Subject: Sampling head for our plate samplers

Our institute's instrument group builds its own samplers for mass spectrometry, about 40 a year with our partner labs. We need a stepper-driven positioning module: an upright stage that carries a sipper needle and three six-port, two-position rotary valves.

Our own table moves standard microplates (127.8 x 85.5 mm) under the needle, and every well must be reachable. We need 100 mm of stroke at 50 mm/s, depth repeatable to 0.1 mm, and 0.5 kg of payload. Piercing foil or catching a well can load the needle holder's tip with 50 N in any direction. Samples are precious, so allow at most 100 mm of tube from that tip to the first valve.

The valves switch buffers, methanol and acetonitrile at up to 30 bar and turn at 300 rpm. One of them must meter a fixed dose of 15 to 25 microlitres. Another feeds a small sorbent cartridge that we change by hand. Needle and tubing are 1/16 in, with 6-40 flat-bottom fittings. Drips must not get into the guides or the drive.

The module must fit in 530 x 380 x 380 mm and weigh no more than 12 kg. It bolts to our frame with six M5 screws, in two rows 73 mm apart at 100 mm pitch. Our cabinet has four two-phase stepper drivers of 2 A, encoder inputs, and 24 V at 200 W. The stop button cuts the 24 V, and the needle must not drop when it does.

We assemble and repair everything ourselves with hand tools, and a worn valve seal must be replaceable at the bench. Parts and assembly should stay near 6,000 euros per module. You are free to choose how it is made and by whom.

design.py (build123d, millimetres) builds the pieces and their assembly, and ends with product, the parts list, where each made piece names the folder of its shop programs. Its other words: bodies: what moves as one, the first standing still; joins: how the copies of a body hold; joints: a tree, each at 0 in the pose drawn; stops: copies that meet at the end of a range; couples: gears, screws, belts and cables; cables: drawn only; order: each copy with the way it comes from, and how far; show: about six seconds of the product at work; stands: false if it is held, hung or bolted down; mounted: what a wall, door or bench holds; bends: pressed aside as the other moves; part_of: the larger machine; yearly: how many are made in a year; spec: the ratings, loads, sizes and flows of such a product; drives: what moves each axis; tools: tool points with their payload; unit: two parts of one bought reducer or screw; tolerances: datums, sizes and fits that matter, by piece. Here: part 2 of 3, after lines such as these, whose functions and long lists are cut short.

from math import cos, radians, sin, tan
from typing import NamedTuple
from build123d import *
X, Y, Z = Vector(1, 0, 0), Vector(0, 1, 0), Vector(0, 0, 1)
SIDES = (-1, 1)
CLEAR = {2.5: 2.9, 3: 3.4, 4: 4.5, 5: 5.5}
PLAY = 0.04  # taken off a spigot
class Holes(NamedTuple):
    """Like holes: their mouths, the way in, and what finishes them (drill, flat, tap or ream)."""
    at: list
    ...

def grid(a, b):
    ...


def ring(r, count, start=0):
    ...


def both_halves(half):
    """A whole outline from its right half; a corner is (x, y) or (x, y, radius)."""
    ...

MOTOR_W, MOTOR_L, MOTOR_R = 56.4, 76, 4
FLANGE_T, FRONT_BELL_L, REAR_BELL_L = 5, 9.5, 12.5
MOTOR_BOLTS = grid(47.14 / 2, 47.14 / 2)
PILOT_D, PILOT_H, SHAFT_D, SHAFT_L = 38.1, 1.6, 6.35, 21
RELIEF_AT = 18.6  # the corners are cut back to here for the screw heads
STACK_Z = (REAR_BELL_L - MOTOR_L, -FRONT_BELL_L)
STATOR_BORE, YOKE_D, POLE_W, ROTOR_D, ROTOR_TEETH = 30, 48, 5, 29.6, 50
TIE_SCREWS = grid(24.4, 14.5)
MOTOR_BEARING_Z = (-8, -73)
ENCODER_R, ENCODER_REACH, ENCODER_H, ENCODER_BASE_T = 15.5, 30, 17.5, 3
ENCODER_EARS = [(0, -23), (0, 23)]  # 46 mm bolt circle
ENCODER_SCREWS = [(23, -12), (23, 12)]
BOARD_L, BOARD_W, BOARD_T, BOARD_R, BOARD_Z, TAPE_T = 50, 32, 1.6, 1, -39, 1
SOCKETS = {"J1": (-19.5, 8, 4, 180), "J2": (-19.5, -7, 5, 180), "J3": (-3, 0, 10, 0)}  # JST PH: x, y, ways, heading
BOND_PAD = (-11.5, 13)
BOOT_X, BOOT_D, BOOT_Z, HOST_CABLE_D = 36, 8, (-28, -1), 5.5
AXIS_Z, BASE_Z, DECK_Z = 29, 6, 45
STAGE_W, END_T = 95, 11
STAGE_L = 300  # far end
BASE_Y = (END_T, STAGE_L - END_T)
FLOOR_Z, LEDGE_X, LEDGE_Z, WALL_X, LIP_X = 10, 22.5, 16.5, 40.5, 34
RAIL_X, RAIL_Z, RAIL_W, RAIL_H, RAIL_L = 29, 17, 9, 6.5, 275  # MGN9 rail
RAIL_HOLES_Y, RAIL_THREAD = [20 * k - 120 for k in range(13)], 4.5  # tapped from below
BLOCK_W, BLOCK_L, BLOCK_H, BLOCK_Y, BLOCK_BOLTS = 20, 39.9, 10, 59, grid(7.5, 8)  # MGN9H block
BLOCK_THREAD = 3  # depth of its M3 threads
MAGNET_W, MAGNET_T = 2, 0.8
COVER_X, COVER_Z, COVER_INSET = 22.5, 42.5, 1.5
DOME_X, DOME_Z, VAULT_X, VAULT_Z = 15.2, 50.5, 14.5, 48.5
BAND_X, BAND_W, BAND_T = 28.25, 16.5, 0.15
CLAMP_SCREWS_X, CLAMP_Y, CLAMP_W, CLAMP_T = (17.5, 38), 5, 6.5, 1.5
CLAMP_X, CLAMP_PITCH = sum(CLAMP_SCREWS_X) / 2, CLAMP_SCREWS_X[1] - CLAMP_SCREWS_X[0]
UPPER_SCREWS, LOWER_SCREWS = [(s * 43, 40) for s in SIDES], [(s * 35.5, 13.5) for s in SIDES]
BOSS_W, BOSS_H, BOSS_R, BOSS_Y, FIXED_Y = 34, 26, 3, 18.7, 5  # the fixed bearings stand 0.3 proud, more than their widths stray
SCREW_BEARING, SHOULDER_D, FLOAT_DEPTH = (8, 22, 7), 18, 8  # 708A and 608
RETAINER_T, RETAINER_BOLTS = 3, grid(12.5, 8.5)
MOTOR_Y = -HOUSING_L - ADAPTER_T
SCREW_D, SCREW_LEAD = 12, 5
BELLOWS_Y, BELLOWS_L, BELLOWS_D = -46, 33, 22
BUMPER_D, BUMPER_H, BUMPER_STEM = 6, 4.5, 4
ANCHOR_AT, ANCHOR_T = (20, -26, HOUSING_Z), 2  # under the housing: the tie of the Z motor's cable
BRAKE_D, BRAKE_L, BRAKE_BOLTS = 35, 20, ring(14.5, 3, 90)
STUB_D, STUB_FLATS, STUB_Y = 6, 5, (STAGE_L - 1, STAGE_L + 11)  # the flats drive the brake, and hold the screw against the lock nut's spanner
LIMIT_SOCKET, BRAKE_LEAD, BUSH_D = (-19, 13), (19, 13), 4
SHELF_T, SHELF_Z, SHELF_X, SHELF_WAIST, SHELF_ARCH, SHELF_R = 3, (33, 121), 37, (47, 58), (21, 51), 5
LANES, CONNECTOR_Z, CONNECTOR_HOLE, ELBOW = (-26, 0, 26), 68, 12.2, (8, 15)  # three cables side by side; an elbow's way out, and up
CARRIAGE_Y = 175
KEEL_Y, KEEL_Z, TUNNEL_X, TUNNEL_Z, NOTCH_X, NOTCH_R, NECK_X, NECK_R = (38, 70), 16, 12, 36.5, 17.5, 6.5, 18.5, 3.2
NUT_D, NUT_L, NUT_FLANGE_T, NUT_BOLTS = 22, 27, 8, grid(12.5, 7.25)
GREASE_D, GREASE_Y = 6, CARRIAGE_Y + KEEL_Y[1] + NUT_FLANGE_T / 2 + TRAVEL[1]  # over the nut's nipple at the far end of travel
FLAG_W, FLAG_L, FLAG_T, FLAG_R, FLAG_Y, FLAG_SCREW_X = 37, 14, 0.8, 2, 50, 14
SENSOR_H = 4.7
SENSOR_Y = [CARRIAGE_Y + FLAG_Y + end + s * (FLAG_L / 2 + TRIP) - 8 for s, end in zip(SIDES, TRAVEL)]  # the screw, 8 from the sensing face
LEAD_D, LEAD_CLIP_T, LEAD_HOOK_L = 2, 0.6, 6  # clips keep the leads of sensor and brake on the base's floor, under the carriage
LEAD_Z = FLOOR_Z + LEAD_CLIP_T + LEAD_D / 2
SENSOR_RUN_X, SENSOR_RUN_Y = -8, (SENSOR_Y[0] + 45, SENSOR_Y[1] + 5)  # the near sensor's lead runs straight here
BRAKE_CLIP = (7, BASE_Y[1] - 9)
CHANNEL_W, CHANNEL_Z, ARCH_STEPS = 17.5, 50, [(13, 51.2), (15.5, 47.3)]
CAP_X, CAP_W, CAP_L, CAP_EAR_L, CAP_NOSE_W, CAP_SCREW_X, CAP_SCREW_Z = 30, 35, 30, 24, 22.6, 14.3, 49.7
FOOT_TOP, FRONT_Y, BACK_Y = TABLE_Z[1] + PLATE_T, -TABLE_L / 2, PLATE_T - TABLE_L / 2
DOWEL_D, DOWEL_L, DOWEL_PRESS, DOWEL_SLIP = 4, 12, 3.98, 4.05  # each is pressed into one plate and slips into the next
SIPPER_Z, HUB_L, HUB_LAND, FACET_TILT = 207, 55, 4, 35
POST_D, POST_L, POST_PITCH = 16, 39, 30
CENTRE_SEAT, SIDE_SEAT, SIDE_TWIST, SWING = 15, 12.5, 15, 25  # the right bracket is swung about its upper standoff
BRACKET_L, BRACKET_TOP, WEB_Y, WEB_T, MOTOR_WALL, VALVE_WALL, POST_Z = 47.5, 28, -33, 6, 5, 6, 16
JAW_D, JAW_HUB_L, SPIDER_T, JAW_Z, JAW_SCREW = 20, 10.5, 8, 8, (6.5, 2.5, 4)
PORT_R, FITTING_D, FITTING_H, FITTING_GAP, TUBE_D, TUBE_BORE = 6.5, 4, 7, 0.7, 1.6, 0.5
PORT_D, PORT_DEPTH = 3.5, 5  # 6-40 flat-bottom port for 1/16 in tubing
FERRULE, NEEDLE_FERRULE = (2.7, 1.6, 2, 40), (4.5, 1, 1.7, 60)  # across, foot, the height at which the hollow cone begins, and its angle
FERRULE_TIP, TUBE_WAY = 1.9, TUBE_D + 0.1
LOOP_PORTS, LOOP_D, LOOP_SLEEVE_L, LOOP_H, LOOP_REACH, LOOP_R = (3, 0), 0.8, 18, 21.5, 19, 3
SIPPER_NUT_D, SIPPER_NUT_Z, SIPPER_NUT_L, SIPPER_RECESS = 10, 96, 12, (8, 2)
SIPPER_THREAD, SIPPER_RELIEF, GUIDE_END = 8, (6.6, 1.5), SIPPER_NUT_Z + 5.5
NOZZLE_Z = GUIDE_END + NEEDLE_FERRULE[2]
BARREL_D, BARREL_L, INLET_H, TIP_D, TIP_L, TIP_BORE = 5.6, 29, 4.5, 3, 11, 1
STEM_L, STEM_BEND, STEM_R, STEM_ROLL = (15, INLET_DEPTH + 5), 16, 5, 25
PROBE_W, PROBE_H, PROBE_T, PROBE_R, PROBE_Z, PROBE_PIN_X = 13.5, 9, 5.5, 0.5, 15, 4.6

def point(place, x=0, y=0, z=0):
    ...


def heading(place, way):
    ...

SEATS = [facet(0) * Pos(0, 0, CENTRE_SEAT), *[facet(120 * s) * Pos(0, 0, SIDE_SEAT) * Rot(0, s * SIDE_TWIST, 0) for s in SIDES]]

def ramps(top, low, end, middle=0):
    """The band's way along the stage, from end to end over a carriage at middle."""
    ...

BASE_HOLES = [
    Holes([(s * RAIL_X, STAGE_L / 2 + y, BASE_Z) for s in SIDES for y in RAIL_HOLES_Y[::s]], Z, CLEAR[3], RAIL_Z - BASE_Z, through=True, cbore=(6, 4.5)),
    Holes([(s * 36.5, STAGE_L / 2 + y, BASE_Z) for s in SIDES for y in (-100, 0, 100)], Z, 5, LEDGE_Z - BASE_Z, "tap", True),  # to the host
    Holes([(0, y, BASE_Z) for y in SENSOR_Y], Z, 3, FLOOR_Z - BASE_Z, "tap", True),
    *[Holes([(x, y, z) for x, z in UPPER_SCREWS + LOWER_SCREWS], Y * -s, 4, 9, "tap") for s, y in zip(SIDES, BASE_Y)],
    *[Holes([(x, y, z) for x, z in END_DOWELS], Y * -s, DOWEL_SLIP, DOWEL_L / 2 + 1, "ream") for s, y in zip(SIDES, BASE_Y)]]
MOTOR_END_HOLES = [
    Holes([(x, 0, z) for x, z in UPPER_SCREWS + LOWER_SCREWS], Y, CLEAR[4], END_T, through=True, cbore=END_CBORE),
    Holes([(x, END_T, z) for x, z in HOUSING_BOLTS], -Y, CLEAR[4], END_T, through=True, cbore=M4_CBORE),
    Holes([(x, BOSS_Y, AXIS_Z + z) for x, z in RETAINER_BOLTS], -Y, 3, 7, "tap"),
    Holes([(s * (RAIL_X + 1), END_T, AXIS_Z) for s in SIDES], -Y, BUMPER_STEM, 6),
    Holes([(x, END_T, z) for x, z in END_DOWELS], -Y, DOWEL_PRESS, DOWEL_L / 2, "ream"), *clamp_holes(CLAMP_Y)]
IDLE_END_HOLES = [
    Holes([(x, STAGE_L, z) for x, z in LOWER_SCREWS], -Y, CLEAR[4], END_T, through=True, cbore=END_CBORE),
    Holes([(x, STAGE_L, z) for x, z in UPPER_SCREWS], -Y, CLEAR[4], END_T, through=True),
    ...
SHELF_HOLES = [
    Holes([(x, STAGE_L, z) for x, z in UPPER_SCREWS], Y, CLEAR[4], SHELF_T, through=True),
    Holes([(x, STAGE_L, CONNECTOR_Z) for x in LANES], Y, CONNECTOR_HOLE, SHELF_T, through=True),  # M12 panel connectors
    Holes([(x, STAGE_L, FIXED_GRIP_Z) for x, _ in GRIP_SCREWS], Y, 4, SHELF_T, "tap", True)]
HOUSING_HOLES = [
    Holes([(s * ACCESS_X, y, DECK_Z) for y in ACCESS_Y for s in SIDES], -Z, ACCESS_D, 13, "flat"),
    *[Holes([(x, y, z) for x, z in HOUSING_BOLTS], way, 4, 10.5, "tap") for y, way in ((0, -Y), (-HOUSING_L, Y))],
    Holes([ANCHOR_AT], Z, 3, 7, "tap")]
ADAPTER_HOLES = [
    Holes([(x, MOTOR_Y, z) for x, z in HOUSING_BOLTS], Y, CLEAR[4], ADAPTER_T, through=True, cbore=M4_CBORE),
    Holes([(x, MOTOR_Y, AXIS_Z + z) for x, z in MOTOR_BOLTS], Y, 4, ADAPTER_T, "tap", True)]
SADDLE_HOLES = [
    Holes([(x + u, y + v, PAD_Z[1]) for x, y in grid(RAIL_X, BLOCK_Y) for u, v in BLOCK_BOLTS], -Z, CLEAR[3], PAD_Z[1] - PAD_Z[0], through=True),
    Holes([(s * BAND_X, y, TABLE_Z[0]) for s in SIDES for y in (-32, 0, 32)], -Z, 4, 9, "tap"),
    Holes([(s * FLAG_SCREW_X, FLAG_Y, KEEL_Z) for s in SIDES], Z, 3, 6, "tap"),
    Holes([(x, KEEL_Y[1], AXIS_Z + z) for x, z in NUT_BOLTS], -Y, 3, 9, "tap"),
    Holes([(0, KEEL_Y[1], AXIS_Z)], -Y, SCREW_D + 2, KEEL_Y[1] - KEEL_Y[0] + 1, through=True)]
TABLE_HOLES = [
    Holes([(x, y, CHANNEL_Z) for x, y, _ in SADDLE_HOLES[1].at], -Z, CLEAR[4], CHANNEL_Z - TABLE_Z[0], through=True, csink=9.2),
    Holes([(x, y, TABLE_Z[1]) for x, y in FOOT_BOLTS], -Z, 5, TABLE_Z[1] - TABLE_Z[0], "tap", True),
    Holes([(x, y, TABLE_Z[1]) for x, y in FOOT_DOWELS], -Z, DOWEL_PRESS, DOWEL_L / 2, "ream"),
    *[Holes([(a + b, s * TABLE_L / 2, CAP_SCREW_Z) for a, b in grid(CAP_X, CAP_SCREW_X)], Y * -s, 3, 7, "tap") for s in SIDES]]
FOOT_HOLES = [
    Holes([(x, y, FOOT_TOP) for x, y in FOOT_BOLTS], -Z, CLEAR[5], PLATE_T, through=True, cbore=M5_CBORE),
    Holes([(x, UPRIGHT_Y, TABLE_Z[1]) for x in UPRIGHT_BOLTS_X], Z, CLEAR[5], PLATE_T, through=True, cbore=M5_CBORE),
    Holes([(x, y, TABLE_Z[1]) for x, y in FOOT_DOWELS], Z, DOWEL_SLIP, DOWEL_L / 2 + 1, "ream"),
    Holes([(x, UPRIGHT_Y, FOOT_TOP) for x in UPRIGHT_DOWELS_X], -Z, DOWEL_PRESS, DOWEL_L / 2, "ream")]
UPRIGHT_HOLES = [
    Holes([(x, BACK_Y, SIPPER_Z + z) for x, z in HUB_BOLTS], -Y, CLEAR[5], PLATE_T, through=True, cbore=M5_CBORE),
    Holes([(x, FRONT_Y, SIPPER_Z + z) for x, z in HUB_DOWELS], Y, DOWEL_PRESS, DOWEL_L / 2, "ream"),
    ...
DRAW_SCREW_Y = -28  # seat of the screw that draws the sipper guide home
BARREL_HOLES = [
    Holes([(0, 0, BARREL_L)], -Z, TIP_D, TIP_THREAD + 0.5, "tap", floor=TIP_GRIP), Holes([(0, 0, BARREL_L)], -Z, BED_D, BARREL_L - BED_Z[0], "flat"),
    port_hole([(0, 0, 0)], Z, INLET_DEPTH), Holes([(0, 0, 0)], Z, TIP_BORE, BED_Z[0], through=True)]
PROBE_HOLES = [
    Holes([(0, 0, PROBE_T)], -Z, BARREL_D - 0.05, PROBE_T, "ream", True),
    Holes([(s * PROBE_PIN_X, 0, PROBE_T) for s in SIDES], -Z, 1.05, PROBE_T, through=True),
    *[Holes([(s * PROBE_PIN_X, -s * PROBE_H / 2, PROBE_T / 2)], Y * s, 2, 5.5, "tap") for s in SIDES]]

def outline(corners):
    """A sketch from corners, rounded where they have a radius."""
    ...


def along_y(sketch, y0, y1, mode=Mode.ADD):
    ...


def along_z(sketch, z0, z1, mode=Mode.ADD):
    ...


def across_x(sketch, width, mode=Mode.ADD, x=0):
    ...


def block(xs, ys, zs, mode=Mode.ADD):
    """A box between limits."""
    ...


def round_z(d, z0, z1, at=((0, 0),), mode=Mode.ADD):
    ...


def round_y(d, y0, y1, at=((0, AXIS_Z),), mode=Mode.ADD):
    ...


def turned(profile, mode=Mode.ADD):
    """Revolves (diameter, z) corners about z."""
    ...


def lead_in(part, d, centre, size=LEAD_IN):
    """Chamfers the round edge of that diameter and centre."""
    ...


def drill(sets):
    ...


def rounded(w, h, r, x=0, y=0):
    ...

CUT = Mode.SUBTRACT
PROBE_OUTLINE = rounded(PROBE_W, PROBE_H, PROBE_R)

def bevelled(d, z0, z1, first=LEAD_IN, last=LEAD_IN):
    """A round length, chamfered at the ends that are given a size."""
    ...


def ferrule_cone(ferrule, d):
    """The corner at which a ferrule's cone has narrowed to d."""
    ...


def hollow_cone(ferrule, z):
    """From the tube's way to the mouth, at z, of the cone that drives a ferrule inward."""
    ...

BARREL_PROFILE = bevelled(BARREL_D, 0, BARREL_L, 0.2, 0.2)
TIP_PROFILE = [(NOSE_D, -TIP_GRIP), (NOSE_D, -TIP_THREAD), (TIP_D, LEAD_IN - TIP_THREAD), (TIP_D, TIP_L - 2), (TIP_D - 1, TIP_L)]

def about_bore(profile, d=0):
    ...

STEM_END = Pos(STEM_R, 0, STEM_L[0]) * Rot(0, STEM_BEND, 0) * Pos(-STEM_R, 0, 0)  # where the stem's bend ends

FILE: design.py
def make_cartridge_stem():
    """A soft capillary: it carries the cartridge's 2 g, and a finger bends it."""
    with BuildPart() as p:
        with BuildLine():
            Line((0, 0, 0), (0, 0, STEM_L[0]))
            TangentArc((0, 0, STEM_L[0]), STEM_END.position, tangent=Z)
            Line(STEM_END.position, point(STEM_END, z=STEM_L[1]))
        with BuildSketch():
            Circle(TUBE_D / 2)
            Circle(TUBE_BORE / 2, mode=CUT)
        sweep()
    return p.part


def make_sample_loop():
    """A capillary between two opposite ports; it meters about 17 microlitres."""
    with BuildPart() as p:
        with BuildLine():
            for s in SIDES:
                FilletPolyline((s * PORT_R, 0, 0), (s * PORT_R, 0, LOOP_H), (s * PORT_R, PORT_R - LOOP_REACH, LOOP_H), radius=LOOP_R)
            ThreePointArc((-PORT_R, PORT_R - LOOP_REACH, LOOP_H), (0, -LOOP_REACH, LOOP_H), (PORT_R, PORT_R - LOOP_REACH, LOOP_H))
        with BuildSketch(), Locations((-PORT_R, 0)):
            Circle(LOOP_D / 2)
            Circle(TUBE_BORE / 2, mode=CUT)
        sweep()
    return p.part


def make_cartridge_barrel():  # the knurl under the block is made but not drawn
    with BuildPart() as p:
        turned(about_bore(BARREL_PROFILE))
        drill(BARREL_HOLES)
    return p.part


def make_outlet_tip():
    with BuildPart() as p:
        turned(about_bore(TIP_PROFILE, TIP_BORE))
    return p.part


def make_cartridge_block():
    with BuildPart() as p:
        along_z(outline(PROBE_OUTLINE), 0, PROBE_T)
        drill(PROBE_HOLES)
    return p.part


def make_junction_board():
    with BuildPart() as p:
        with BuildSketch():
            RectangleRounded(BOARD_L, BOARD_W, BOARD_R)
        extrude(amount=BOARD_T)
    return p.part


# ---- Bought: stepper motor
def motor_section():
    half = MOTOR_W / 2
    corner = [(half, RELIEF_AT, 2), (RELIEF_AT, RELIEF_AT, 4.5), (RELIEF_AT, half, 2)]
    return outline([(*tuple(Vector(x, y).rotate(Axis.Z, a))[:2], r) for a in range(0, 360, 90) for x, y, r in corner])


def make_motor_front_bell():
    with BuildPart() as p:
        along_z(outline(rounded(MOTOR_W, MOTOR_W, MOTOR_R)), -FLANGE_T, 0)
        along_z(motor_section(), -FRONT_BELL_L, -FLANGE_T)
        round_z(PILOT_D - PLAY, 0, PILOT_H)
        lead_in(p, PILOT_D - PLAY, (0, 0, PILOT_H))
        turned(about_bore([(YOKE_D, -FRONT_BELL_L), (YOKE_D, -FLANGE_T)], 27), CUT)
        round_z(SCREW_BEARING[1], -FRONT_BELL_L, -1, mode=CUT)
        round_z(15, -1, -0.3, mode=CUT)
        round_z(9.5, -1, PILOT_H, mode=CUT)
        round_z(CLEAR[4], -FLANGE_T, 0, MOTOR_BOLTS, CUT)
        drill([Holes([(x, y, 0) for x, y in TIE_SCREWS], -Z, 3.2, FRONT_BELL_L, through=True, cbore=(5.8, 4))])
    return p.part


def make_motor_stator():
    with BuildPart() as p:
        along_z(motor_section(), *STACK_Z)
        with BuildSketch(Plane.XY.offset(STACK_Z[0])):  # the room between eight poles
            Circle(YOKE_D / 2)
            Circle(STATOR_BORE / 2 + 1.5, mode=CUT)
            with PolarLocations(20, 8):
                Rectangle(12, POLE_W, mode=CUT)
            with PolarLocations(16, 8, 22.5):
                Rectangle(4, 2)
            Circle(STATOR_BORE / 2)
        extrude(amount=STACK_Z[1] - STACK_Z[0], mode=CUT)
        round_z(3.2, *STACK_Z, TIE_SCREWS, CUT)
    return p.part


def make_motor_winding():
    length = STACK_Z[1] - STACK_Z[0]
    with BuildPart() as p:
        with Locations((0, 0, sum(STACK_Z) / 2)), PolarLocations(19.8, 8):
            Box(6, POLE_W + 6, length + 6)
            Box(6, POLE_W, length, mode=CUT)
        turned(about_bore([(43, STACK_Z[0] - 3.8), (43, STACK_Z[0] - 2.8)], 37))
    return p.part


def make_motor_rear_bell():
    with BuildPart() as p:
        along_z(motor_section(), -MOTOR_L, STACK_Z[0])
        turned(about_bore([(YOKE_D, STACK_Z[0] - 5), (YOKE_D, STACK_Z[0])], 27), CUT)
        round_z(SCREW_BEARING[1], MOTOR_BEARING_Z[1] - 0.5, STACK_Z[0], mode=CUT)
        round_z(9.5, -MOTOR_L, STACK_Z[0], mode=CUT)
        round_z(3, -MOTOR_L, STACK_Z[0], TIE_SCREWS, CUT)
        round_z(2.5, -MOTOR_L, 6 - MOTOR_L, ENCODER_EARS, CUT)
    return p.part


def make_motor_rotor():
    middle, step = sum(STACK_Z) / 2, 360 / ROTOR_TEETH
    with BuildPart() as p:
        turned(about_bore([*bevelled(SHAFT_D, -MOTOR_L - 13, -MOTOR_L + 1, last=0), (SCREW_BEARING[0], -MOTOR_L + 1), (SCREW_BEARING[0], 0), *bevelled(SHAFT_D, 0, SHAFT_L, 0)]))
        round_z(ROTOR_D - 4, middle - 1.5, middle + 1.5)  # magnet
        for s in SIDES:  # two toothed segments, half a tooth apart
            tips, roots = ring(ROTOR_D / 2, ROTOR_TEETH, s * step / 4), ring(ROTOR_D / 2 - 0.8, ROTOR_TEETH, s * step / 4 + step / 2)
            along_z(outline([c for pair in zip(tips, roots) for c in pair]), *sorted((middle + s * 1.5, middle + s * 26)))
    return p.part


def make_ring(bore, outside, width):
    with BuildPart() as p:
        turned(about_bore([(outside, 0), (outside, width)], bore))
    return p.part


def make_inner_ring(bore, outside, width):  # balls, cage and seals are drawn as part of the rings
    return make_ring(bore, bore + 0.32 * (outside - bore), width)


def make_outer_ring(bore, outside, width):
    with BuildPart() as p:
        turned(about_bore(bevelled(outside, 0, width, 0.3, 0.3), bore + 0.32 * (outside - bore) + 0.1))
    return p.part


# ---- Bought: encoder, z = 0 on the motor's rear face and pointing away from it
def encoder_outline(inset=0):
    r, reach = ENCODER_R - inset, ENCODER_REACH - inset
    with BuildSketch(mode=Mode.PRIVATE) as sketch:
        Circle(r)
        Rectangle(reach, 2 * r, align=(Align.MIN, Align.CENTER))
        fillet(sketch.vertices().group_by(Axis.X)[-1], 6 - inset)
    return sketch.sketch


def make_encoder_base():
    with BuildPart() as p:
        along_z(encoder_outline(), 0, ENCODER_BASE_T)
        along_z(outline(both_halves([(3, -26.5, 2.5), (6, -14), (6, 14), (3, 26.5, 2.5)])), 0, ENCODER_BASE_T)
        round_z(5, ENCODER_BASE_T, 10, ENCODER_SCREWS)
        round_z(2.5, 3, 10, ENCODER_SCREWS, CUT)
        round_z(CLEAR[2.5], 0, ENCODER_BASE_T, ENCODER_EARS, CUT)
        round_z(11, 0, ENCODER_BASE_T, mode=CUT)
    return p.part


def make_encoder_cover():
    with BuildPart() as p:
        along_z(encoder_outline(), ENCODER_BASE_T, ENCODER_H)
        fillet(p.edges().group_by(Axis.Z)[-1], 0.6)
        along_z(encoder_outline(1.5), ENCODER_BASE_T, ENCODER_H - 1.5, CUT)
        round_z(6, 10, ENCODER_H - 1, ENCODER_SCREWS)
        round_z(5.2, ENCODER_BASE_T, 10, ENCODER_SCREWS, CUT)
        block((27, ENCODER_REACH), 7.7, (ENCODER_BASE_T, 12.2), CUT)
        drill([Holes([(x, y, ENCODER_H) for x, y in ENCODER_SCREWS], -Z, 2.7, 7.5, through=True, csink=5.6)])
    return p.part


def make_code_wheel():
    with BuildPart() as p:
        turned(about_bore([(10, 4), (10, 7), (25.4, 7), (25.4, 7.5), (12, 7.5), (12, 13)], SHAFT_D))
        round_y(3, 0, 6, [(0, 10.3)], CUT)
    return p.part


def make_encoder_module():
    with BuildPart() as p:
        block((8, ENCODER_REACH), 7.5, (ENCODER_BASE_T, 12))
        block((8, 13.5), 7.5, (6.3, 8.2), CUT)
        block((ENCODER_REACH - 4.5, ENCODER_REACH), 6.46, (6, 10), CUT)
    return p.part


# ---- Bought: wiring
def make_socket(ways):
    """A JST PH side-entry header, its mouth toward +x."""
    with BuildPart() as p:
        block((-3.2, 4.4), ways + 1.95, (0, 5.5))
        block((-0.1, 4.4), ways + 0.88, (0.8, 4.8), CUT)  # friction lock
        block((-0.1, 4.4), 1, (4.8, 5.5), CUT)  # keyway
    return p.part


def make_plug(ways, pitch=2, keyed=True):
    with BuildPart() as p:
        block((-0.1, 8), (ways - 1) * pitch / 2 + (1.9 if keyed else 1.4), (0.8, 4.8))
        block((0.5 if keyed else 4.6, 8), 0.9, (4.8, 5.5))
    return p.part


def make_foam_tape():
    with BuildPart() as p:
        block(BOARD_L / 2 - 2, BOARD_W / 2 - 1, (-TAPE_T, 0))
    return p.part


LUG_T, LUG_RISE, LUG_LEAN, LUG_SLEEVE_Z = 0.8, 6.5, 16, (5, 17)


def make_ring_lug():
    with BuildPart() as p:
        round_z(8, 0, LUG_T)
        block(2, (0, LUG_RISE + LUG_T / 2), (0, LUG_T))
        block(2, (LUG_RISE - LUG_T / 2, LUG_RISE + LUG_T / 2), (0, LUG_SLEEVE_Z[0]))
        round_z(3.4, LUG_SLEEVE_Z[0] - 0.5, LUG_SLEEVE_Z[1] - 1, [(0, LUG_RISE)])
        round_z(4.3, 0, LUG_T, mode=CUT)
    return p.part


def make_lug_sleeve():
    z0, z1 = LUG_SLEEVE_Z
    with BuildPart() as p:
        turned(about_bore([(5, z0), (5, z0 + 5), (5.8, z0 + 7), (5.8, z1)], 3.4))
    return p.part


def make_cable_boot():
    z0, z1 = BOOT_Z
    with BuildPart() as p:
        turned(about_bore([(BOOT_D + 1, z0), (BOOT_D + 1, z0 + 9), (BOOT_D, z0 + 12), (BOOT_D, z1 - 1), (BOOT_D - 1, z1)], HOST_CABLE_D))
    return p.part


def make_cable_tie():
    """Round the boot, on a self-adhesive foot toward -x."""
    foot = MOTOR_W / 2 - BOOT_X
    with BuildPart() as p:
        round_z(BOOT_D + 2, -1.3, 1.3)
        block((foot, foot + 1.2), 5, (-4, 4))
        block((foot, -BOOT_D / 2 + 0.5), 2, 1.3)
        with PolarLocations(BOOT_D / 2 + 2.2, 1, 55):
            Box(4, 4, 4)
        round_z(BOOT_D, -4, 4, mode=CUT)
    return p.part


def make_panel_connector():  # M12, its cable leaving toward +y
    out, up = ELBOW
    with BuildPart() as p:
        with BuildSketch():
            RegularPolygon(8, 6, major_radius=False)
        extrude(amount=3)
        turned([(0, -2), (9, -2), (9, -16), (12, -16), *bevelled(12, 0, out + 5, 0, 1), (0, out + 5)])
        round_y(9, 0, up, [(0, out)])
    return p.part


def make_cable_anchor():
    with BuildPart() as p:
        along_z(outline(rounded(10, 16, 2)), 0, 6)
        block(5, 3.5, (ANCHOR_T, 6), CUT)
        block(2, 8, (4, 5.2), CUT)  # the tie's way
        round_z(CLEAR[3], 0, ANCHOR_T, mode=CUT)
    return p.part


def make_lead_clip():
    """A hook on a self-adhesive foot; the lead lies along y, and is pushed in from +x."""
    wall, inside, top = LEAD_CLIP_T, LEAD_D / 2, LEAD_CLIP_T + LEAD_D
    with BuildPart() as p:
        block(3.5, 5, (0, wall))
        block(inside + wall, LEAD_HOOK_L / 2, (wall, top + wall))
        block(inside, LEAD_HOOK_L / 2, (wall, top), CUT)
        block((0, inside + wall), LEAD_HOOK_L / 2, (wall, top - 0.3), CUT)
    return p.part


def make_limit_connector():  # M8
    with BuildPart() as p:
        with BuildSketch():
            RegularPolygon(5.5, 6, major_radius=False)
        extrude(amount=3)
        turned([(0, -9), (8, -9), (8, 12), (6, 12), (6, 5), (0, 5)])
    return p.part


def make_limit_sensor():
    with BuildPart() as p:
        block(4, (-4.5, 11.5), (0, SENSOR_H))
        drill([Holes([(0, 0, SENSOR_H)], -Z, 3.2, SENSOR_H, through=True, csink=6.72)])
    return p.part


# ---- Bought: guides, screw, couplings, seals
def rail_section(gap=0):
    x = RAIL_W / 2 + gap
    return outline(both_halves([(x, 0), (x, 3.6 + gap), (x - 0.9, 4.5), (x, 5.4 - gap), (x, RAIL_H + gap)]))


def make_guide_rail():
    with BuildPart() as p:
        along_y(rail_section(), -RAIL_L / 2, RAIL_L / 2)
        round_z(3, 0, RAIL_THREAD, [(0, y) for y in RAIL_HOLES_Y], CUT)
    return p.part


def make_guide_block():
    with BuildPart() as p:
        block(BLOCK_W / 2, 15, (2, BLOCK_H))
        block(BLOCK_W / 2 - 0.2, BLOCK_L / 2, (2.2, BLOCK_H - 0.3))
        along_y(rail_section(0.03), -BLOCK_L / 2, BLOCK_L / 2, CUT)
        round_z(3, BLOCK_H - BLOCK_THREAD, BLOCK_H, BLOCK_BOLTS, CUT)
        round_z(2.5, BLOCK_H - BLOCK_THREAD - 1, BLOCK_H, BLOCK_BOLTS, CUT)
    return p.part


SCREW_SHOULDERS = (FIXED_Y + 2 * SCREW_BEARING[2], BASE_Y[1] + 0.5)
CLIP_Y, BELLOWS_SEAT = SCREW_SHOULDERS[1] + SCREW_BEARING[2], BELLOWS_Y + BELLOWS_L


def make_ball_screw():
    near, far = SCREW_SHOULDERS
    journal = SCREW_BEARING[0]
    with BuildPart() as p:
        turned(about_bore([*bevelled(SHAFT_D, BELLOWS_SEAT - 11, BELLOWS_SEAT, last=0), *bevelled(journal, BELLOWS_SEAT, near, last=0), (SCREW_D, near), (SCREW_D, far), (journal, far), (journal, CLIP_Y),
                           (6, CLIP_Y), (6, CLIP_Y + 0.75), *bevelled(journal, CLIP_Y + 0.75, STUB_Y[0], 0), *bevelled(STUB_D, *STUB_Y, 0)]))
        for s in SIDES:
            block((s * STUB_FLATS / 2, s * STUB_D), STUB_D, STUB_Y, CUT)
    return p.part


def make_brake_magnet():  # springs and armature are drawn as part of it
    with BuildPart() as p:
        turned([(13, -1.5), *bevelled(SHOULDER_D - 0.1, -1.5, 0, last=0), *bevelled(BRAKE_D, 0, BRAKE_L), (0, BRAKE_L), (0, 14), (13, 14), (13, 5), (24.4, 5), (24.4, 2), (13, 2)])
        round_z(CLEAR[3], 0, BRAKE_L, BRAKE_BOLTS, CUT)
    return p.part


def make_brake_disc():
    with BuildPart() as p:
        turned(about_bore([(11, 0), (11, 2.05), (24, 2.05), (24, 4.95), (11, 4.95), (11, 10)]))
        with BuildSketch():
            Circle(STUB_D / 2 + 0.01)
            Rectangle(STUB_FLATS + 0.02, 2 * STUB_D, mode=Mode.INTERSECT)
        extrude(amount=10, mode=CUT)
    return p.part


def make_ball_nut():
    with BuildPart() as p:
        with BuildSketch():
            Circle(18)
            Rectangle(36, 24, mode=Mode.INTERSECT)
        extrude(amount=NUT_FLANGE_T)
        round_z(NUT_D - PLAY, -NUT_L, 0)
        round_z(SCREW_D + 0.1, -NUT_L, NUT_FLANGE_T, mode=CUT)
        round_z(CLEAR[3], 0, NUT_FLANGE_T, NUT_BOLTS, CUT)
        drill([Holes([(0, -12, NUT_FLANGE_T / 2)], Y, 1.5, 7, through=True, csink=4.5)])  # flush grease nipple
    return p.part


def make_lock_nut():
    with BuildPart() as p:
        with BuildSketch(Plane.XY.offset(-14)):
            RegularPolygon(6.5, 6, major_radius=False)
        extrude(amount=6)
        round_z(12, -8, 0)
        round_z(SCREW_BEARING[0], -14, 0, mode=CUT)
    return p.part


def make_e_clip():
    with BuildPart() as p:
        round_z(12, 0, 0.7)
        round_z(6, 0, 0.7, mode=CUT)
        block((0, 6), 2.6, (0, 0.7), CUT)
    return p.part


def clamp_slit(z0, z1, z):
    """A slit to the bore, with the seat, clearance hole and thread of the screw across it."""
    x, seat, _ = JAW_SCREW
    block((0, 12), 0.5, (z0, z1), CUT)
    round_y(4.8, seat, 12, [(x, z)], CUT)
    round_y(2.7, 0, seat, [(x, z)], CUT)
    round_y(2.5, -12, 0, [(x, z)], CUT)


BELLOWS_SCREWS_Z = (5, BELLOWS_L - 5)


def make_bellows_coupling():
    folds = [(d, 10 + k + e) for k in range(13) for d in [BELLOWS_D - (1 if k % 2 else 6)] for e in (0, 1)]
    with BuildPart() as p:
        turned(about_bore([*bevelled(BELLOWS_D, 0, 10, last=0), *folds, *bevelled(BELLOWS_D, BELLOWS_L - 10, BELLOWS_L, 0)], SHAFT_D))
        round_z(BELLOWS_D - 7, 10, BELLOWS_L - 10, mode=CUT)
        for z in BELLOWS_SCREWS_Z:
            clamp_slit(z - 5, z + 5, z)
    return p.part


def sector(start, angle):
    return outline([(0, 0), *[ring(JAW_D, 1, start + a)[0] for a in (0, angle)]])


def make_jaw_hub(bore):
    with BuildPart() as p:
        for start in (-25, 155):
            along_z(sector(start, 50), JAW_HUB_L, JAW_HUB_L + SPIDER_T - 0.6)
        turned(about_bore([(JAW_D, 0), (JAW_D, 2 * JAW_HUB_L)], 10.5), Mode.INTERSECT)
        turned(about_bore(bevelled(JAW_D, 0, JAW_HUB_L, last=0), bore))
        clamp_slit(0, JAW_HUB_L - 2, JAW_SCREW[2])
        block((0, 12), (0, 12), (JAW_HUB_L - 2.6, JAW_HUB_L - 2), CUT)
    return p.part


def make_spider():
    with BuildPart() as p:
        round_z(10, 0, SPIDER_T)
        for start in range(25, 360, 90):
            along_z(sector(start, 40), 0, SPIDER_T)
        turned(about_bore([(JAW_D, 0), (JAW_D, SPIDER_T)], 7), Mode.INTERSECT)
    return p.part


def make_seal_band():
    """As it lies: lifted through the table, wherever that stands."""
    path = ramps(CHANNEL_Z + 0.2, DECK_Z, (COVER_INSET, STAGE_L - COVER_INSET), CARRIAGE_Y)
    with BuildPart() as p:
        across_x(outline([*path, *[(y, z + BAND_T, *r) for y, z, *r in path[::-1]]]), BAND_W)
    return p.part


def make_blanking_plug(d):  # its stem is drawn unsqueezed
    with BuildPart() as p:
        turned(about_bore([*bevelled(d + 0.4, -3.5, 0, last=0), *bevelled(d + 3, 0, 1.2, 0, 0.6)]))
    return p.part


def make_lead_grommet():  # its stem is drawn unsqueezed
    with BuildPart() as p:
        turned(about_bore([*bevelled(BUSH_D + 0.4, -END_T - 0.5, 0, last=0), *bevelled(BUSH_D + 2, 0, 1.2, 0)], 2.4))
    return p.part


def make_magnetic_tape():
    with BuildPart() as p:
        block(MAGNET_W / 2, (BASE_Y[0] + 1, BASE_Y[1] - 1), (DECK_Z - MAGNET_T, DECK_Z))
    return p.part


def make_bumper():  # its stem is drawn unsqueezed
    with BuildPart() as p:
        turned(about_bore([*bevelled(BUMPER_STEM + 0.4, -5, 0, last=0), *bevelled(BUMPER_D, 0, BUMPER_H, 0, 1)]))
    return p.part


def make_port_fitting(depth=PORT_DEPTH, height=FITTING_H):
    """A flangeless nut: its hollow cone presses the ferrule on the port's floor and closes it on the tube; z = 0 at the port's mouth."""
    end = FERRULE[2] - depth
    with BuildPart() as p:
        turned([*bevelled(PORT_D, end, FITTING_GAP, 0.3, 0), *bevelled(FITTING_D, FITTING_GAP, height, 0), (TUBE_WAY, height), *hollow_cone(FERRULE, end)])
    return p.part


def make_ferrule(ferrule):  # drawn as closed, its cone 0.02 into the tube
    across, foot = ferrule[:2]
    tip = ferrule_cone(ferrule, FERRULE_TIP)
    with BuildPart() as p:
        turned([(TUBE_D, 0), (across, 0), (across, foot), tip, (TUBE_D - 0.04, tip[1]), (TUBE_D, foot)])
    return p.part


def make_o_ring(bore, cord):
    with BuildPart() as p:
        Torus((bore + cord) / 2, cord / 2)
    return p.part


def make_plain_round(d, length):
    with BuildPart() as p:
        round_z(d, 0, length)
    return p.part


# ---- Bought: fasteners
CAP_HEADS = {2.5: (4.5, 2), 3: (5.5, 2.5), 4: (7, 3), 5: (8.5, 4)}  # across the head, key
BUTTON_HEADS = {2.5: (4.7, 1.4, 1.5), 3: (5.7, 1.65, 2)}  # across, high, key
PAN_HEADS = {2: (4, 1.6), 2.5: (5, 2.1)}


def key_socket(key, top, depth):
    along_z(outline(ring(key / 2 / cos(radians(30)), 6)), top - depth, top, CUT)


def cross_recess(d, top, depth):
    block(d / 2, d / 10, (top - depth, top), CUT)
    block(d / 10, d / 2, (top - depth, top), CUT)


def make_screw(standard, d, length):
    shank = [(0, -length), (0.76 * d, -length), (d, 0.12 * d - length)]
    with BuildPart() as p:
        if standard == "ISO4762":
            head, key = CAP_HEADS[d]
            turned([*shank, (d, 0), *bevelled(head, 0, d, 0, d / 10), (0, d)])
            key_socket(key, d, 0.55 * d)
        elif standard == "ISO7380":
            head, high, key = BUTTON_HEADS[d]
            turned([*shank, (d, 0), (head, 0), (head, 0.15 * high), (0.91 * head, 0.4 * high), (0.7 * head, 0.75 * high), (0.44 * head, high), (0, high)])
            key_socket(key, high, 0.6 * high)
        elif standard == "ISO10642":
            turned([*shank, (d, -0.62 * d), (2.24 * d, 0), (0, 0)])
            key_socket(0.63 * d, 0, 0.44 * d)
        elif standard == "ISO7045":
            head, high = PAN_HEADS[d]
            turned([*shank, (d, 0), (head, 0), (head, 0.45 * high), (0.58 * head, high), (0, high)])
            cross_recess(d, high, 0.6 * high)
        elif standard == "ISO7046":
            turned([*shank, (d, -0.62 * d), (2.24 * d, 0), (0, 0)])
            cross_recess(d, 0, 0.44 * d)
        else:
            turned([*shank, (d, 0), (0, 0)])
            key_socket(d / 2, 0, 0.39 * length)
    return p.part

def make_pin(d, length):
    with BuildPart() as p:
        turned(about_bore(bevelled(d, 0, length, d / 10, d / 10)))
    return p.part


def make_panel_nut():
    with BuildPart() as p:
        with BuildSketch():
            RegularPolygon(7.5, 6, major_radius=False)
            Circle(6, mode=CUT)
        extrude(amount=3)
    return p.part


# ---- Where every copy lies, on which body, and the order in which it goes in
PLACES, SCREWS, JOINS, CABLES = {}, {}, [], []
UNIT_NAMES = ("centre", "left", "right")
BODIES = {name: [] for name in ("frame", "carriage", "screw", *[f"{n} rotor" for n in UNIT_NAMES])}


def place(piece, body, *places):
    """Adds copies of a piece to a body, and gives their names."""
    known = PLACES.setdefault(piece, [])
    names = [f"{piece}-{len(known) + k + 1}" for k in range(len(places))]
    known += places
    BODIES[body] += names
    return names


def put(names, way=None, travel=30):
    return {"put": names, "from": tuple(way), "travel": travel} if way else {"put": names}


def aside(name, steps, way, travel):
    return [{"group": name, "steps": steps}, put(["@" + name], way, travel)]


def facing(at, way):
    return Plane(at, z_dir=way).location


def screws(piece, size, body, frame, seats, way):
    """The step that drives screws home at seats of a frame, their heads toward way."""
    SCREWS[piece] = size
    return put(place(piece, body, *[frame * facing(s, way) for s in seats]), heading(frame, way), size[2] + 12)


def seats_of(holes):
    """Where the heads bear in counterbored or countersunk holes."""
    nominal = {v: k for k, v in CLEAR.items()}[holes.d]
    sunk = holes.cbore[1] if holes.cbore else (holes.csink - 2.24 * nominal) / 2 if holes.csink else 0
    return [Vector(p) + holes.way * sunk for p in holes.at]


def join(names, others, how):
    JOINS.extend([a, b, how] for a, b in zip(names, others * len(names) if len(others) == 1 else others))


def route(body, frame, *stations):
    return [[body, tuple(point(frame, *at)), tuple(heading(frame, way).normalized())] for at, way in stations]


def cable(d, colour, through):
    CABLES.append({"d": d, "finish": f"{colour} plastic", "through": through})


def dowels(body, frame, holes, into):
    pins = place("Dowel", body, *[frame * facing(p, holes.way) * Pos(0, 0, -DOWEL_L / 2) for p in holes.at])
    join(pins, [into], "press")
    return put(pins, -holes.way)


def bearing(piece, fixed, turning, at):
    return place(f"{piece} outer ring", fixed, at) + place(f"{piece} inner ring", turning, at)


HOME, ON_CARRIAGE = Location(), Pos(0, CARRIAGE_Y, 0)
ON_SCREW = Pos(0, 0, AXIS_Z) * Rot(-90, 0, 0)  # z along the ball screw
ON_HUB = ON_CARRIAGE * Pos(0, FRONT_Y, SIPPER_Z)
ON_SIPPER = ON_HUB * Pos(0, -HUB_L, 0) * Rot(90, 0, 0)
UNITS = [ON_HUB * seat * Pos(-POST_PITCH / 2, rise, 0) * Rot(0, swing, 0) * Pos(POST_PITCH / 2, -WEB_Y, -POST_Z) for seat, rise, swing in zip(SEATS, (0, POST_L, POST_L), (0, 0, SWING))]
ON_BOARD = Plane((MOTOR_W / 2 + TAPE_T, 0, BOARD_Z), x_dir=Z, z_dir=X).location
LEAD_X = ENCODER_REACH + 1  # the winding leads pass the encoder here
ON_REAR = Pos(0, 0, -MOTOR_L) * Rot(180, 0, 0)
WIRE_X = MOTOR_W / 2 + TAPE_T + BOARD_T + 2.8  # height of the plugs' wire entries


def motor_steps(at, fixed, turning, loop, loop_z):
    """A motor with its encoder, junction board and leads; the leads turn back at loop_z, in a bow that spans loop."""
    back, side, rear, board = heading(at, -Z), heading(at, X), at * ON_REAR, at * ON_BOARD
    front, stator = place("Motor front bell", fixed, at), place("Motor stator", fixed, at)
    unit = [*front, *stator, *place("Motor winding", fixed, at), *place("Motor rear bell", fixed, at), *place("Motor rotor", turning, at),
            *[n for z in MOTOR_BEARING_Z for n in bearing("Motor bearing", fixed, turning, at * Pos(0, 0, z))],
            *place("Motor preload washer", fixed, at * Pos(0, 0, MOTOR_BEARING_Z[1] - 0.5))]
    base, module = place("Encoder base", fixed, rear), place("Encoder module", fixed, rear)
    tape, pcb = place("Foam tape", fixed, board), place("Junction board", fixed, board)
    join(tape * 2, stator + pcb, "glue")
    # The motor comes with its tie screws driven; they have a step of their own here
    steps = [put(unit), screws("Tie screw", ("ISO4762", 3, 70), fixed, at, [(x, y, -4) for x, y in TIE_SCREWS], Z),
             put(base, back), screws("Encoder base screw", ("ISO7045", 2.5, 8), fixed, rear, [(x, y, ENCODER_BASE_T) for x, y in ENCODER_EARS], Z),
             put(place("Code wheel", turning, rear), back), screws("Code wheel set screw", ("ISO4026", 3, 3), turning, rear, [(0, SHAFT_D / 2 + 3, 10.3)], Y),
             put(module, side), put(place("Encoder cover", fixed, rear), back),
             screws("Encoder cover screw", ("ISO7046", 2.5, 12), fixed, rear, [(x, y, ENCODER_H) for x, y in ENCODER_SCREWS], Z), put(tape, side)]
    soldering, plugging = [put(pcb)], []
    for name, (x, y, _, turn) in zip(("Winding", "Signal", "Host"), SOCKETS.values()):
        seat = board * Pos(x, y, BOARD_T) * Rot(0, 0, turn)
        socket = place(f"{name} socket", fixed, seat)
        join(socket, pcb, "solder")
        soldering.append(put(socket, side))
        if name != "Host" or fixed == "carriage":  # the host's own cable plugs into the Z motor's board
            plug = place(f"{name} plug", fixed, seat)
            join(plug, socket, "press")  # a friction lock that unplugs by hand
            plugging.append(put(plug, heading(seat, X), 6))
    plug = place("Encoder plug", fixed, rear * Pos(ENCODER_REACH - 4.4, 0, 5.2))
    join(plug, module, "press")  # a latch that a finger frees
    plug_z = BOARD_Z + SOCKETS["J1"][0] - 8
    for k, colour in enumerate(("white", "black", "green", "red")):
        y, pin = -9 - 1.6 * k, -SOCKETS["J1"][1] + 3 - 2 * k
        bow = Vector(LEAD_X, y, loop_z)
        cable(1.3, colour, route(fixed, at, ((MOTOR_W / 2, y, -68), (1, 0, -1)), (bow, -Z), (bow + (loop - Z * loop.length) / 2, loop), (bow + loop, Z), ((WIRE_X, pin, plug_z), Z)))
    cable(2.5, "black", route(fixed, at, ((32, 3.5, -82), Z), ((WIRE_X, -SOCKETS["J2"][1], plug_z), Z)))
    return [*steps, *aside(f"{turning} board", soldering, side, 30), *plugging, put(plug, side)], front


def motor_screws(at, body, lug_side):
    """Four screws through the flange, the bond lug under one of them."""
    x, y = MOTOR_BOLTS[-1][0], lug_side * MOTOR_BOLTS[-1][1]
    seat = at * Plane((x, y, -FLANGE_T), x_dir=X * -lug_side, z_dir=-Z).location * Rot(0, 0, -lug_side * LUG_LEAN)
    lug = place("Ring lug", body, seat) + place("Lug sleeve", body, seat * Pos(0, LUG_RISE, 0))
    heads = [(a, b, -FLANGE_T - LUG_T * ((a, b) == (x, y))) for a, b in MOTOR_BOLTS]
    return [put(lug, heading(at, Y * lug_side)), screws("Flange screw", ("ISO4762", 4, 10), body, at, heads, -Z)], tuple(point(at.inverse() * seat, 0, LUG_RISE, LUG_SLEEVE_Z[1] - 1))


def stage_steps():
    base = place("Base", "frame", HOME)
    rails = place("Guide rail", "frame", *[Pos(s * RAIL_X, STAGE_L / 2, RAIL_Z) for s in SIDES])
    rail_screws = [screws("Rail screw", ("ISO4762", 3, 10), "frame", HOME, [p for p in seats_of(BASE_HOLES[0]) if p.X * s > 0], -Z) for s in SIDES]
    first, last = SENSOR_RUN_Y
    clips = place("Lead clip", "frame", *[Pos(SENSOR_RUN_X, y, FLOOR_Z) * Rot(0, 0, 180) for y in (first + LEAD_HOOK_L / 2, (first + last) / 2, last - LEAD_HOOK_L / 2)], Pos(*BRAKE_CLIP, FLOOR_Z) * Rot(0, 0, -90))
    join(clips, base, "glue")
    steps = [put(base), put(rails[:1], Z, 40), rail_screws[0],
             put(place("Limit sensor", "frame", *[Pos(0, y, FLOOR_Z) for y in SENSOR_Y]), Z, 45),
             screws("Sensor screw", ("ISO10642", 3, 8), "frame", HOME, [(0, y, FLOOR_Z + SENSOR_H) for y in SENSOR_Y], Z) | {"travel": 45}, put(clips, Z, 45)]
    steps += aside("saddle", [
        put(place("Saddle", "carriage", ON_CARRIAGE)),
        put(place("Guide block", "carriage", *[ON_CARRIAGE * Pos(x, y, RAIL_Z) for x, y in grid(RAIL_X, BLOCK_Y)]), -Z),
        screws("Block screw", ("ISO4762", 3, 8), "carriage", ON_CARRIAGE, SADDLE_HOLES[0].at, Z), put(rails[1:], Y, STAGE_L),
        put(place("Limit flag", "carriage", ON_CARRIAGE * Pos(0, FLAG_Y, KEEL_Z - FLAG_T)), -Z),
        screws("Flag screw", ("ISO7380", 3, 6), "carriage", ON_CARRIAGE, [(x, y, z - FLAG_T) for x, y, z in SADDLE_HOLES[2].at], -Z),
        put(place("Ball screw", "screw", ON_SCREW) + place("Ball nut", "carriage", ON_SCREW * Pos(0, 0, CARRIAGE_Y + KEEL_Y[1])), Y, STAGE_L),
        screws("Nut screw", ("ISO4762", 3, 16), "carriage", ON_CARRIAGE, [(x, y + NUT_FLANGE_T, z) for x, y, z in SADDLE_HOLES[3].at], Y)], Y, STAGE_L + 30)
    steps.append(rail_screws[1])  # from below and from one end to the other, with the carriage run along over them

    near, far = place("Motor end block", "frame", HOME), place("Idle end block", "frame", HOME)
    bumpers = [place("Bumper", "frame", *[facing(p, -holes[3].way) for p in holes[3].at]) for holes in (MOTOR_END_HOLES, IDLE_END_HOLES)]
    join(bumpers[0], near, "press")
    grommet = place("Lead grommet", "frame", facing(IDLE_END_HOLES[6].at[0], Y))
    join(bumpers[1] + grommet, far, "press")
    steps += aside("drive end", [
        put(near), dowels("frame", HOME, MOTOR_END_HOLES[4], near[0]), *[put(bearing("Fixed bearing", "frame", "screw", ON_SCREW * Pos(0, 0, FIXED_Y + k * SCREW_BEARING[2])), Y) for k in (0, 1)],
        put(place("Bearing retainer", "frame", ON_SCREW * Pos(0, 0, SCREW_SHOULDERS[0])), Y),
        screws("Retainer screw", ("ISO4762", 3, 8), "frame", ON_SCREW, [(x, y, SCREW_SHOULDERS[0] + RETAINER_T) for x, y in RETAINER_BOLTS], Z),
        put(place("Coupling housing", "frame", HOME), -Y), screws("Housing screw", ("ISO4762", 4, 16), "frame", HOME, seats_of(MOTOR_END_HOLES[1]), Y), put(bumpers[0], Y),
        put(place("Cable anchor", "frame", facing(ANCHOR_AT, -Z) * Rot(0, 0, 90)), -Z), screws("Anchor screw", ("ISO7380", 3, 8), "frame", HOME, [Vector(ANCHOR_AT) - Z * ANCHOR_T], -Z)], -Y, 60)
    floating = bearing("Floating bearing", "frame", "screw", ON_SCREW * Pos(0, 0, SCREW_SHOULDERS[1]))
    on_end, sockets = ON_SCREW * Pos(0, 0, STAGE_L), [Pos(*p) * Rot(90, 0, 0) for p in SHELF_HOLES[1].at]
    steps += [screws("End screw", ("ISO4762", 4, 16), "frame", HOME, seats_of(MOTOR_END_HOLES[0]), -Y),
              put(place("Lock nut", "screw", ON_SCREW * Pos(0, 0, FIXED_Y)), -Y, 70), put(floating, Y), put(place("E-clip", "screw", ON_SCREW * Pos(0, 0, CLIP_Y)), -X, 60),
              *aside("idle end", [put(far), dowels("frame", HOME, IDLE_END_HOLES[4], far[0]), put(bumpers[1], -Y), put(grommet, Y),
                                  put(place("Limit connector", "frame", facing((LIMIT_SOCKET[0], STAGE_L, LIMIT_SOCKET[1]), Y)), Y)], Y, 30),
              screws("End screw", ("ISO4762", 4, 16), "frame", HOME, seats_of(IDLE_END_HOLES[0]), Y),
              put(place("Brake magnet", "frame", on_end) + place("Brake disc", "screw", on_end), Y),
              screws("Brake screw", ("ISO4762", 3, 25), "frame", on_end, [(x, y, BRAKE_L) for x, y in BRAKE_BOLTS], Z), put(place("Connector shelf", "frame", HOME), Y),
              screws("Shelf screw", ("ISO4762", 4, 20), "frame", HOME, [(x, STAGE_L + SHELF_T, z) for x, z in UPPER_SCREWS], Y)]

    # The nut is greased through the plug's hole; the rails are oiled through the slots, with the bands' far clamps off.
    cover, plug = place("Centre cover", "frame", HOME), place("Grease plug", "frame", Pos(0, GREASE_Y, DOME_Z))
    join(plug, cover, "press")
    tapes = [place("Magnetic tape", "frame", *[Pos(s * x, 0, 0) for s in SIDES]) for x in (COVER_X - MAGNET_W / 2, LIP_X + MAGNET_W / 2)]
    join(tapes[0], cover, "glue")
    join(tapes[1], base, "glue")
    ends = (CLAMP_Y, STAGE_L - CLAMP_Y)
    steps += [put(cover, Z), put(plug, Z), put(tapes[0] + tapes[1], Z), put(place("Table", "carriage", ON_CARRIAGE), Z),
              screws("Table screw", ("ISO10642", 4, 12), "carriage", ON_CARRIAGE, seats_of(TABLE_HOLES[0]), Z),
              put(place("Seal band", "frame", *[Pos(s * BAND_X, 0, 0) for s in SIDES]), Z),
              put(place("Band clamp", "frame", *[Pos(s * CLAMP_X, y, DECK_Z + BAND_T) for y in ends for s in SIDES]), Z),
              screws("Band screw", ("ISO7380", 2.5, 8), "frame", HOME, [(s * x, y, DECK_Z + BAND_T + CLAMP_T) for y in ends for s in SIDES for x in CLAMP_SCREWS_X], Z)]
    for turn in (0, 180):
        end = ON_CARRIAGE * Rot(0, 0, turn) * Pos(0, FRONT_Y, 0)
        steps += [put(place("Band cap", "carriage", *[end * Pos(s * CAP_X, 0, 0) for s in SIDES]), Z),
                  screws("Band cap screw", ("ISO7380", 3, 30), "carriage", end, [(a + b, -CAP_EAR_L, CAP_SCREW_Z) for a, b in grid(CAP_X, CAP_SCREW_X)], -Y)]
    steps += [put(place("Panel connector", "frame", *sockets), -Y, 20), put(place("Panel nut", "frame", *[p * Pos(0, 0, -SHELF_T - 3) for p in sockets]), Y, 20)]

    motor_at, bellows = ON_SCREW * Pos(0, 0, MOTOR_Y), ON_SCREW * Pos(0, 0, BELLOWS_Y) * Rot(0, 0, 180)
    motor, _ = motor_steps(motor_at, "frame", "screw", Vector(10.5, 0), -80)
    fixing, lug = motor_screws(motor_at, "frame", -1)
    coupling = place("Bellows coupling", "screw", bellows)
    access_plugs = place("Access plug", "frame", *[Pos(*p) for p in HOUSING_HOLES[0].at])
    join(access_plugs, ["Coupling housing-1"], "press")
    join(coupling * 2, ["Ball screw-1", "Motor rotor-1"], "clamp")
    clamping = [screws("Coupling screw", ("ISO4762", 2.5, 8), "screw", bellows, [(*JAW_SCREW[:2], z)], Y) | {"travel": 40} for z in BELLOWS_SCREWS_Z]
    steps += [put(coupling, -Y, 50), clamping[1],  # pushed home to the screw's shoulder, and clamped before the motor comes
              put(place("Motor adapter", "frame", HOME), -Y), screws("Adapter screw", ("ISO4762", 4, 10), "frame", HOME, seats_of(ADAPTER_HOLES[0]), -Y),
              *aside("Z motor", motor, -Y, 40), *fixing, clamping[0], put(access_plugs, Z)]
    cable(1.8, "black", route("frame", motor_at, (lug, -Z), ((26, -27.5, -40), (0.5, 0.2, -1)), ((36, -20, -49), (0.2, 1, -0.2)), (tuple(point(ON_BOARD, *BOND_PAD, BOARD_T)), (-1, 0.4, 0))))
    (x, z), (lead_x, lead_z), back = LIMIT_SOCKET, BRAKE_LEAD, STAGE_L - 9
    cable(LEAD_D, "black", route("frame", HOME, ((0, SENSOR_Y[0] + 11.5, 12), Y), *[((SENSOR_RUN_X, y, LEAD_Z), Y) for y in SENSOR_RUN_Y], ((x - 1, back - 5, z + 0.5), Y), ((x - 1, back, z + 0.5), Y)))
    cable(LEAD_D, "black", route("frame", HOME, ((0, SENSOR_Y[1] + 11.5, 12), Y), ((x + 1, back - 3, z - 1.2), Y), ((x + 1, back, z - 1.2), Y)))
    cable(LEAD_D, "black", route("frame", HOME, ((13.4, STAGE_L + 14, 17.8), (1, -0.2, -0.85)), ((lead_x, STAGE_L + 3, lead_z), -Y), ((lead_x, BASE_Y[1] - 1, lead_z), -Y),
                            *[((BRAKE_CLIP[0] - s * LEAD_HOOK_L / 2, BRAKE_CLIP[1], LEAD_Z), -X) for s in SIDES], ((-9, BRAKE_CLIP[1], z + 1), -X), ((x + 1.5, back - 2, z + 1.2), Y), ((x + 1.5, back, z + 1.2), Y)))
    return steps


def column_steps():
    hub = [put(place("Hub", "carriage", ON_HUB)), put(place("Sipper guide", "carriage", ON_SIPPER), -Y),
           screws("Draw screw", ("ISO4762", 4, 20), "carriage", ON_HUB, [(0, DRAW_SCREW_Y, 0)], Y) | {"travel": 60},
           *aside("sipper nut", [put(place("Sipper nut", "carriage", ON_SIPPER * Pos(0, 0, SIPPER_NUT_Z))), put(place("Sipper nozzle", "carriage", ON_SIPPER * Pos(0, 0, NOZZLE_Z)), Y),
                                 put(place("Needle ferrule", "carriage", ON_SIPPER * Pos(0, 0, GUIDE_END)), Y)], -Y, 30)]
    column = [put(place("Foot plate", "carriage", ON_CARRIAGE)), dowels("carriage", ON_CARRIAGE, FOOT_HOLES[3], "Foot plate-1"), put(place("Upright", "carriage", ON_CARRIAGE), Z),
              screws("Column screw", ("ISO4762", 5, 20), "carriage", ON_CARRIAGE, seats_of(FOOT_HOLES[1]), -Z), dowels("carriage", ON_CARRIAGE, UPRIGHT_HOLES[1], "Upright-1"),
              *aside("hub", hub, -Y, 30), screws("Column screw", ("ISO4762", 5, 20), "carriage", ON_CARRIAGE, seats_of(UPRIGHT_HOLES[0]), Y)]
    steps = [dowels("carriage", ON_CARRIAGE, TABLE_HOLES[2], "Table-1"), *aside("column", column, Z, 30), screws("Column screw", ("ISO4762", 5, 20), "carriage", ON_CARRIAGE, seats_of(FOOT_HOLES[0]), Z)]
    for seat in SEATS[1:]:
        feet = [(s * POST_PITCH / 2, 0, 0) for s in SIDES]
        steps += [screws("Standoff stud", ("ISO4026", 5, 16), "carriage", ON_HUB * seat * Pos(0, 8, 0), feet, Y),
                  put(place("Standoff", "carriage", *[ON_HUB * seat * facing(p, Y) for p in feet]), heading(seat, Y))]
    return steps


VALVE_ROLLS, MOTOR_ROLLS, JAW_ROLLS, LUG_SIDES, BOOT_Y = (0, 180, 0), (0, -90, -90), (-25, 20, 0), (1, 1, -1), (8, 3.5, -3.5)
VALVES = [unit * Pos(0, 0, BRACKET_L) * Rot(0, 0, roll) for unit, roll in zip(UNITS, VALVE_ROLLS)]
PLUMBED = ((0,), (), LOOP_PORTS)  # the ports whose fittings come with the module's own tubes
# Each host cable from its boot to the clamp behind the upright: first in its motor's frame, then in the product's
HOST_ROUTES = [
    ([((BOOT_X - 0.5, -9.5, 16.5), -Y), ((BOOT_X - 1, -27, 2), (-0.15, -0.3, -1)), ((22, -35, -24), (-0.5, -0.5, -0.7))],
     [((13, 168, 240), (0, 0.3, -1)), ((13, 183, 122), -Z), ((6.5, 165, 102), (-0.35, -1, 0))]),
    ([((37, 3, 14), Z), ((37, -14, 32), -Y), ((37, -29, 30), (0, -1, -0.3))], [((-46, 96, 118), (-0.5, 0.7, -0.6)), ((-55, 130, 90), (0.05, 1, -0.45)), ((-41, 158, 92), (0.8, 0.2, 0.55))]),
    ([((37, -3, 14), (0, -0.05, 1)), ((37.5, 1, 33), (0, 0.6, 0.8)), ((37.5, 18, 41.5), Y), ((37, 31, 40), (0, 1, -0.2))], [((55, 130, 92), (-0.05, 1, -0.5)), ((41, 158, 92), (-0.8, 0.2, 0.55))])]


def fitting(at, piece="Port fitting", depth=PORT_DEPTH):
    """A fitting and its ferrule in the port whose mouth lies there."""
    return place(piece, "carriage", at), place("Ferrule", "carriage", at * Pos(0, 0, -depth))
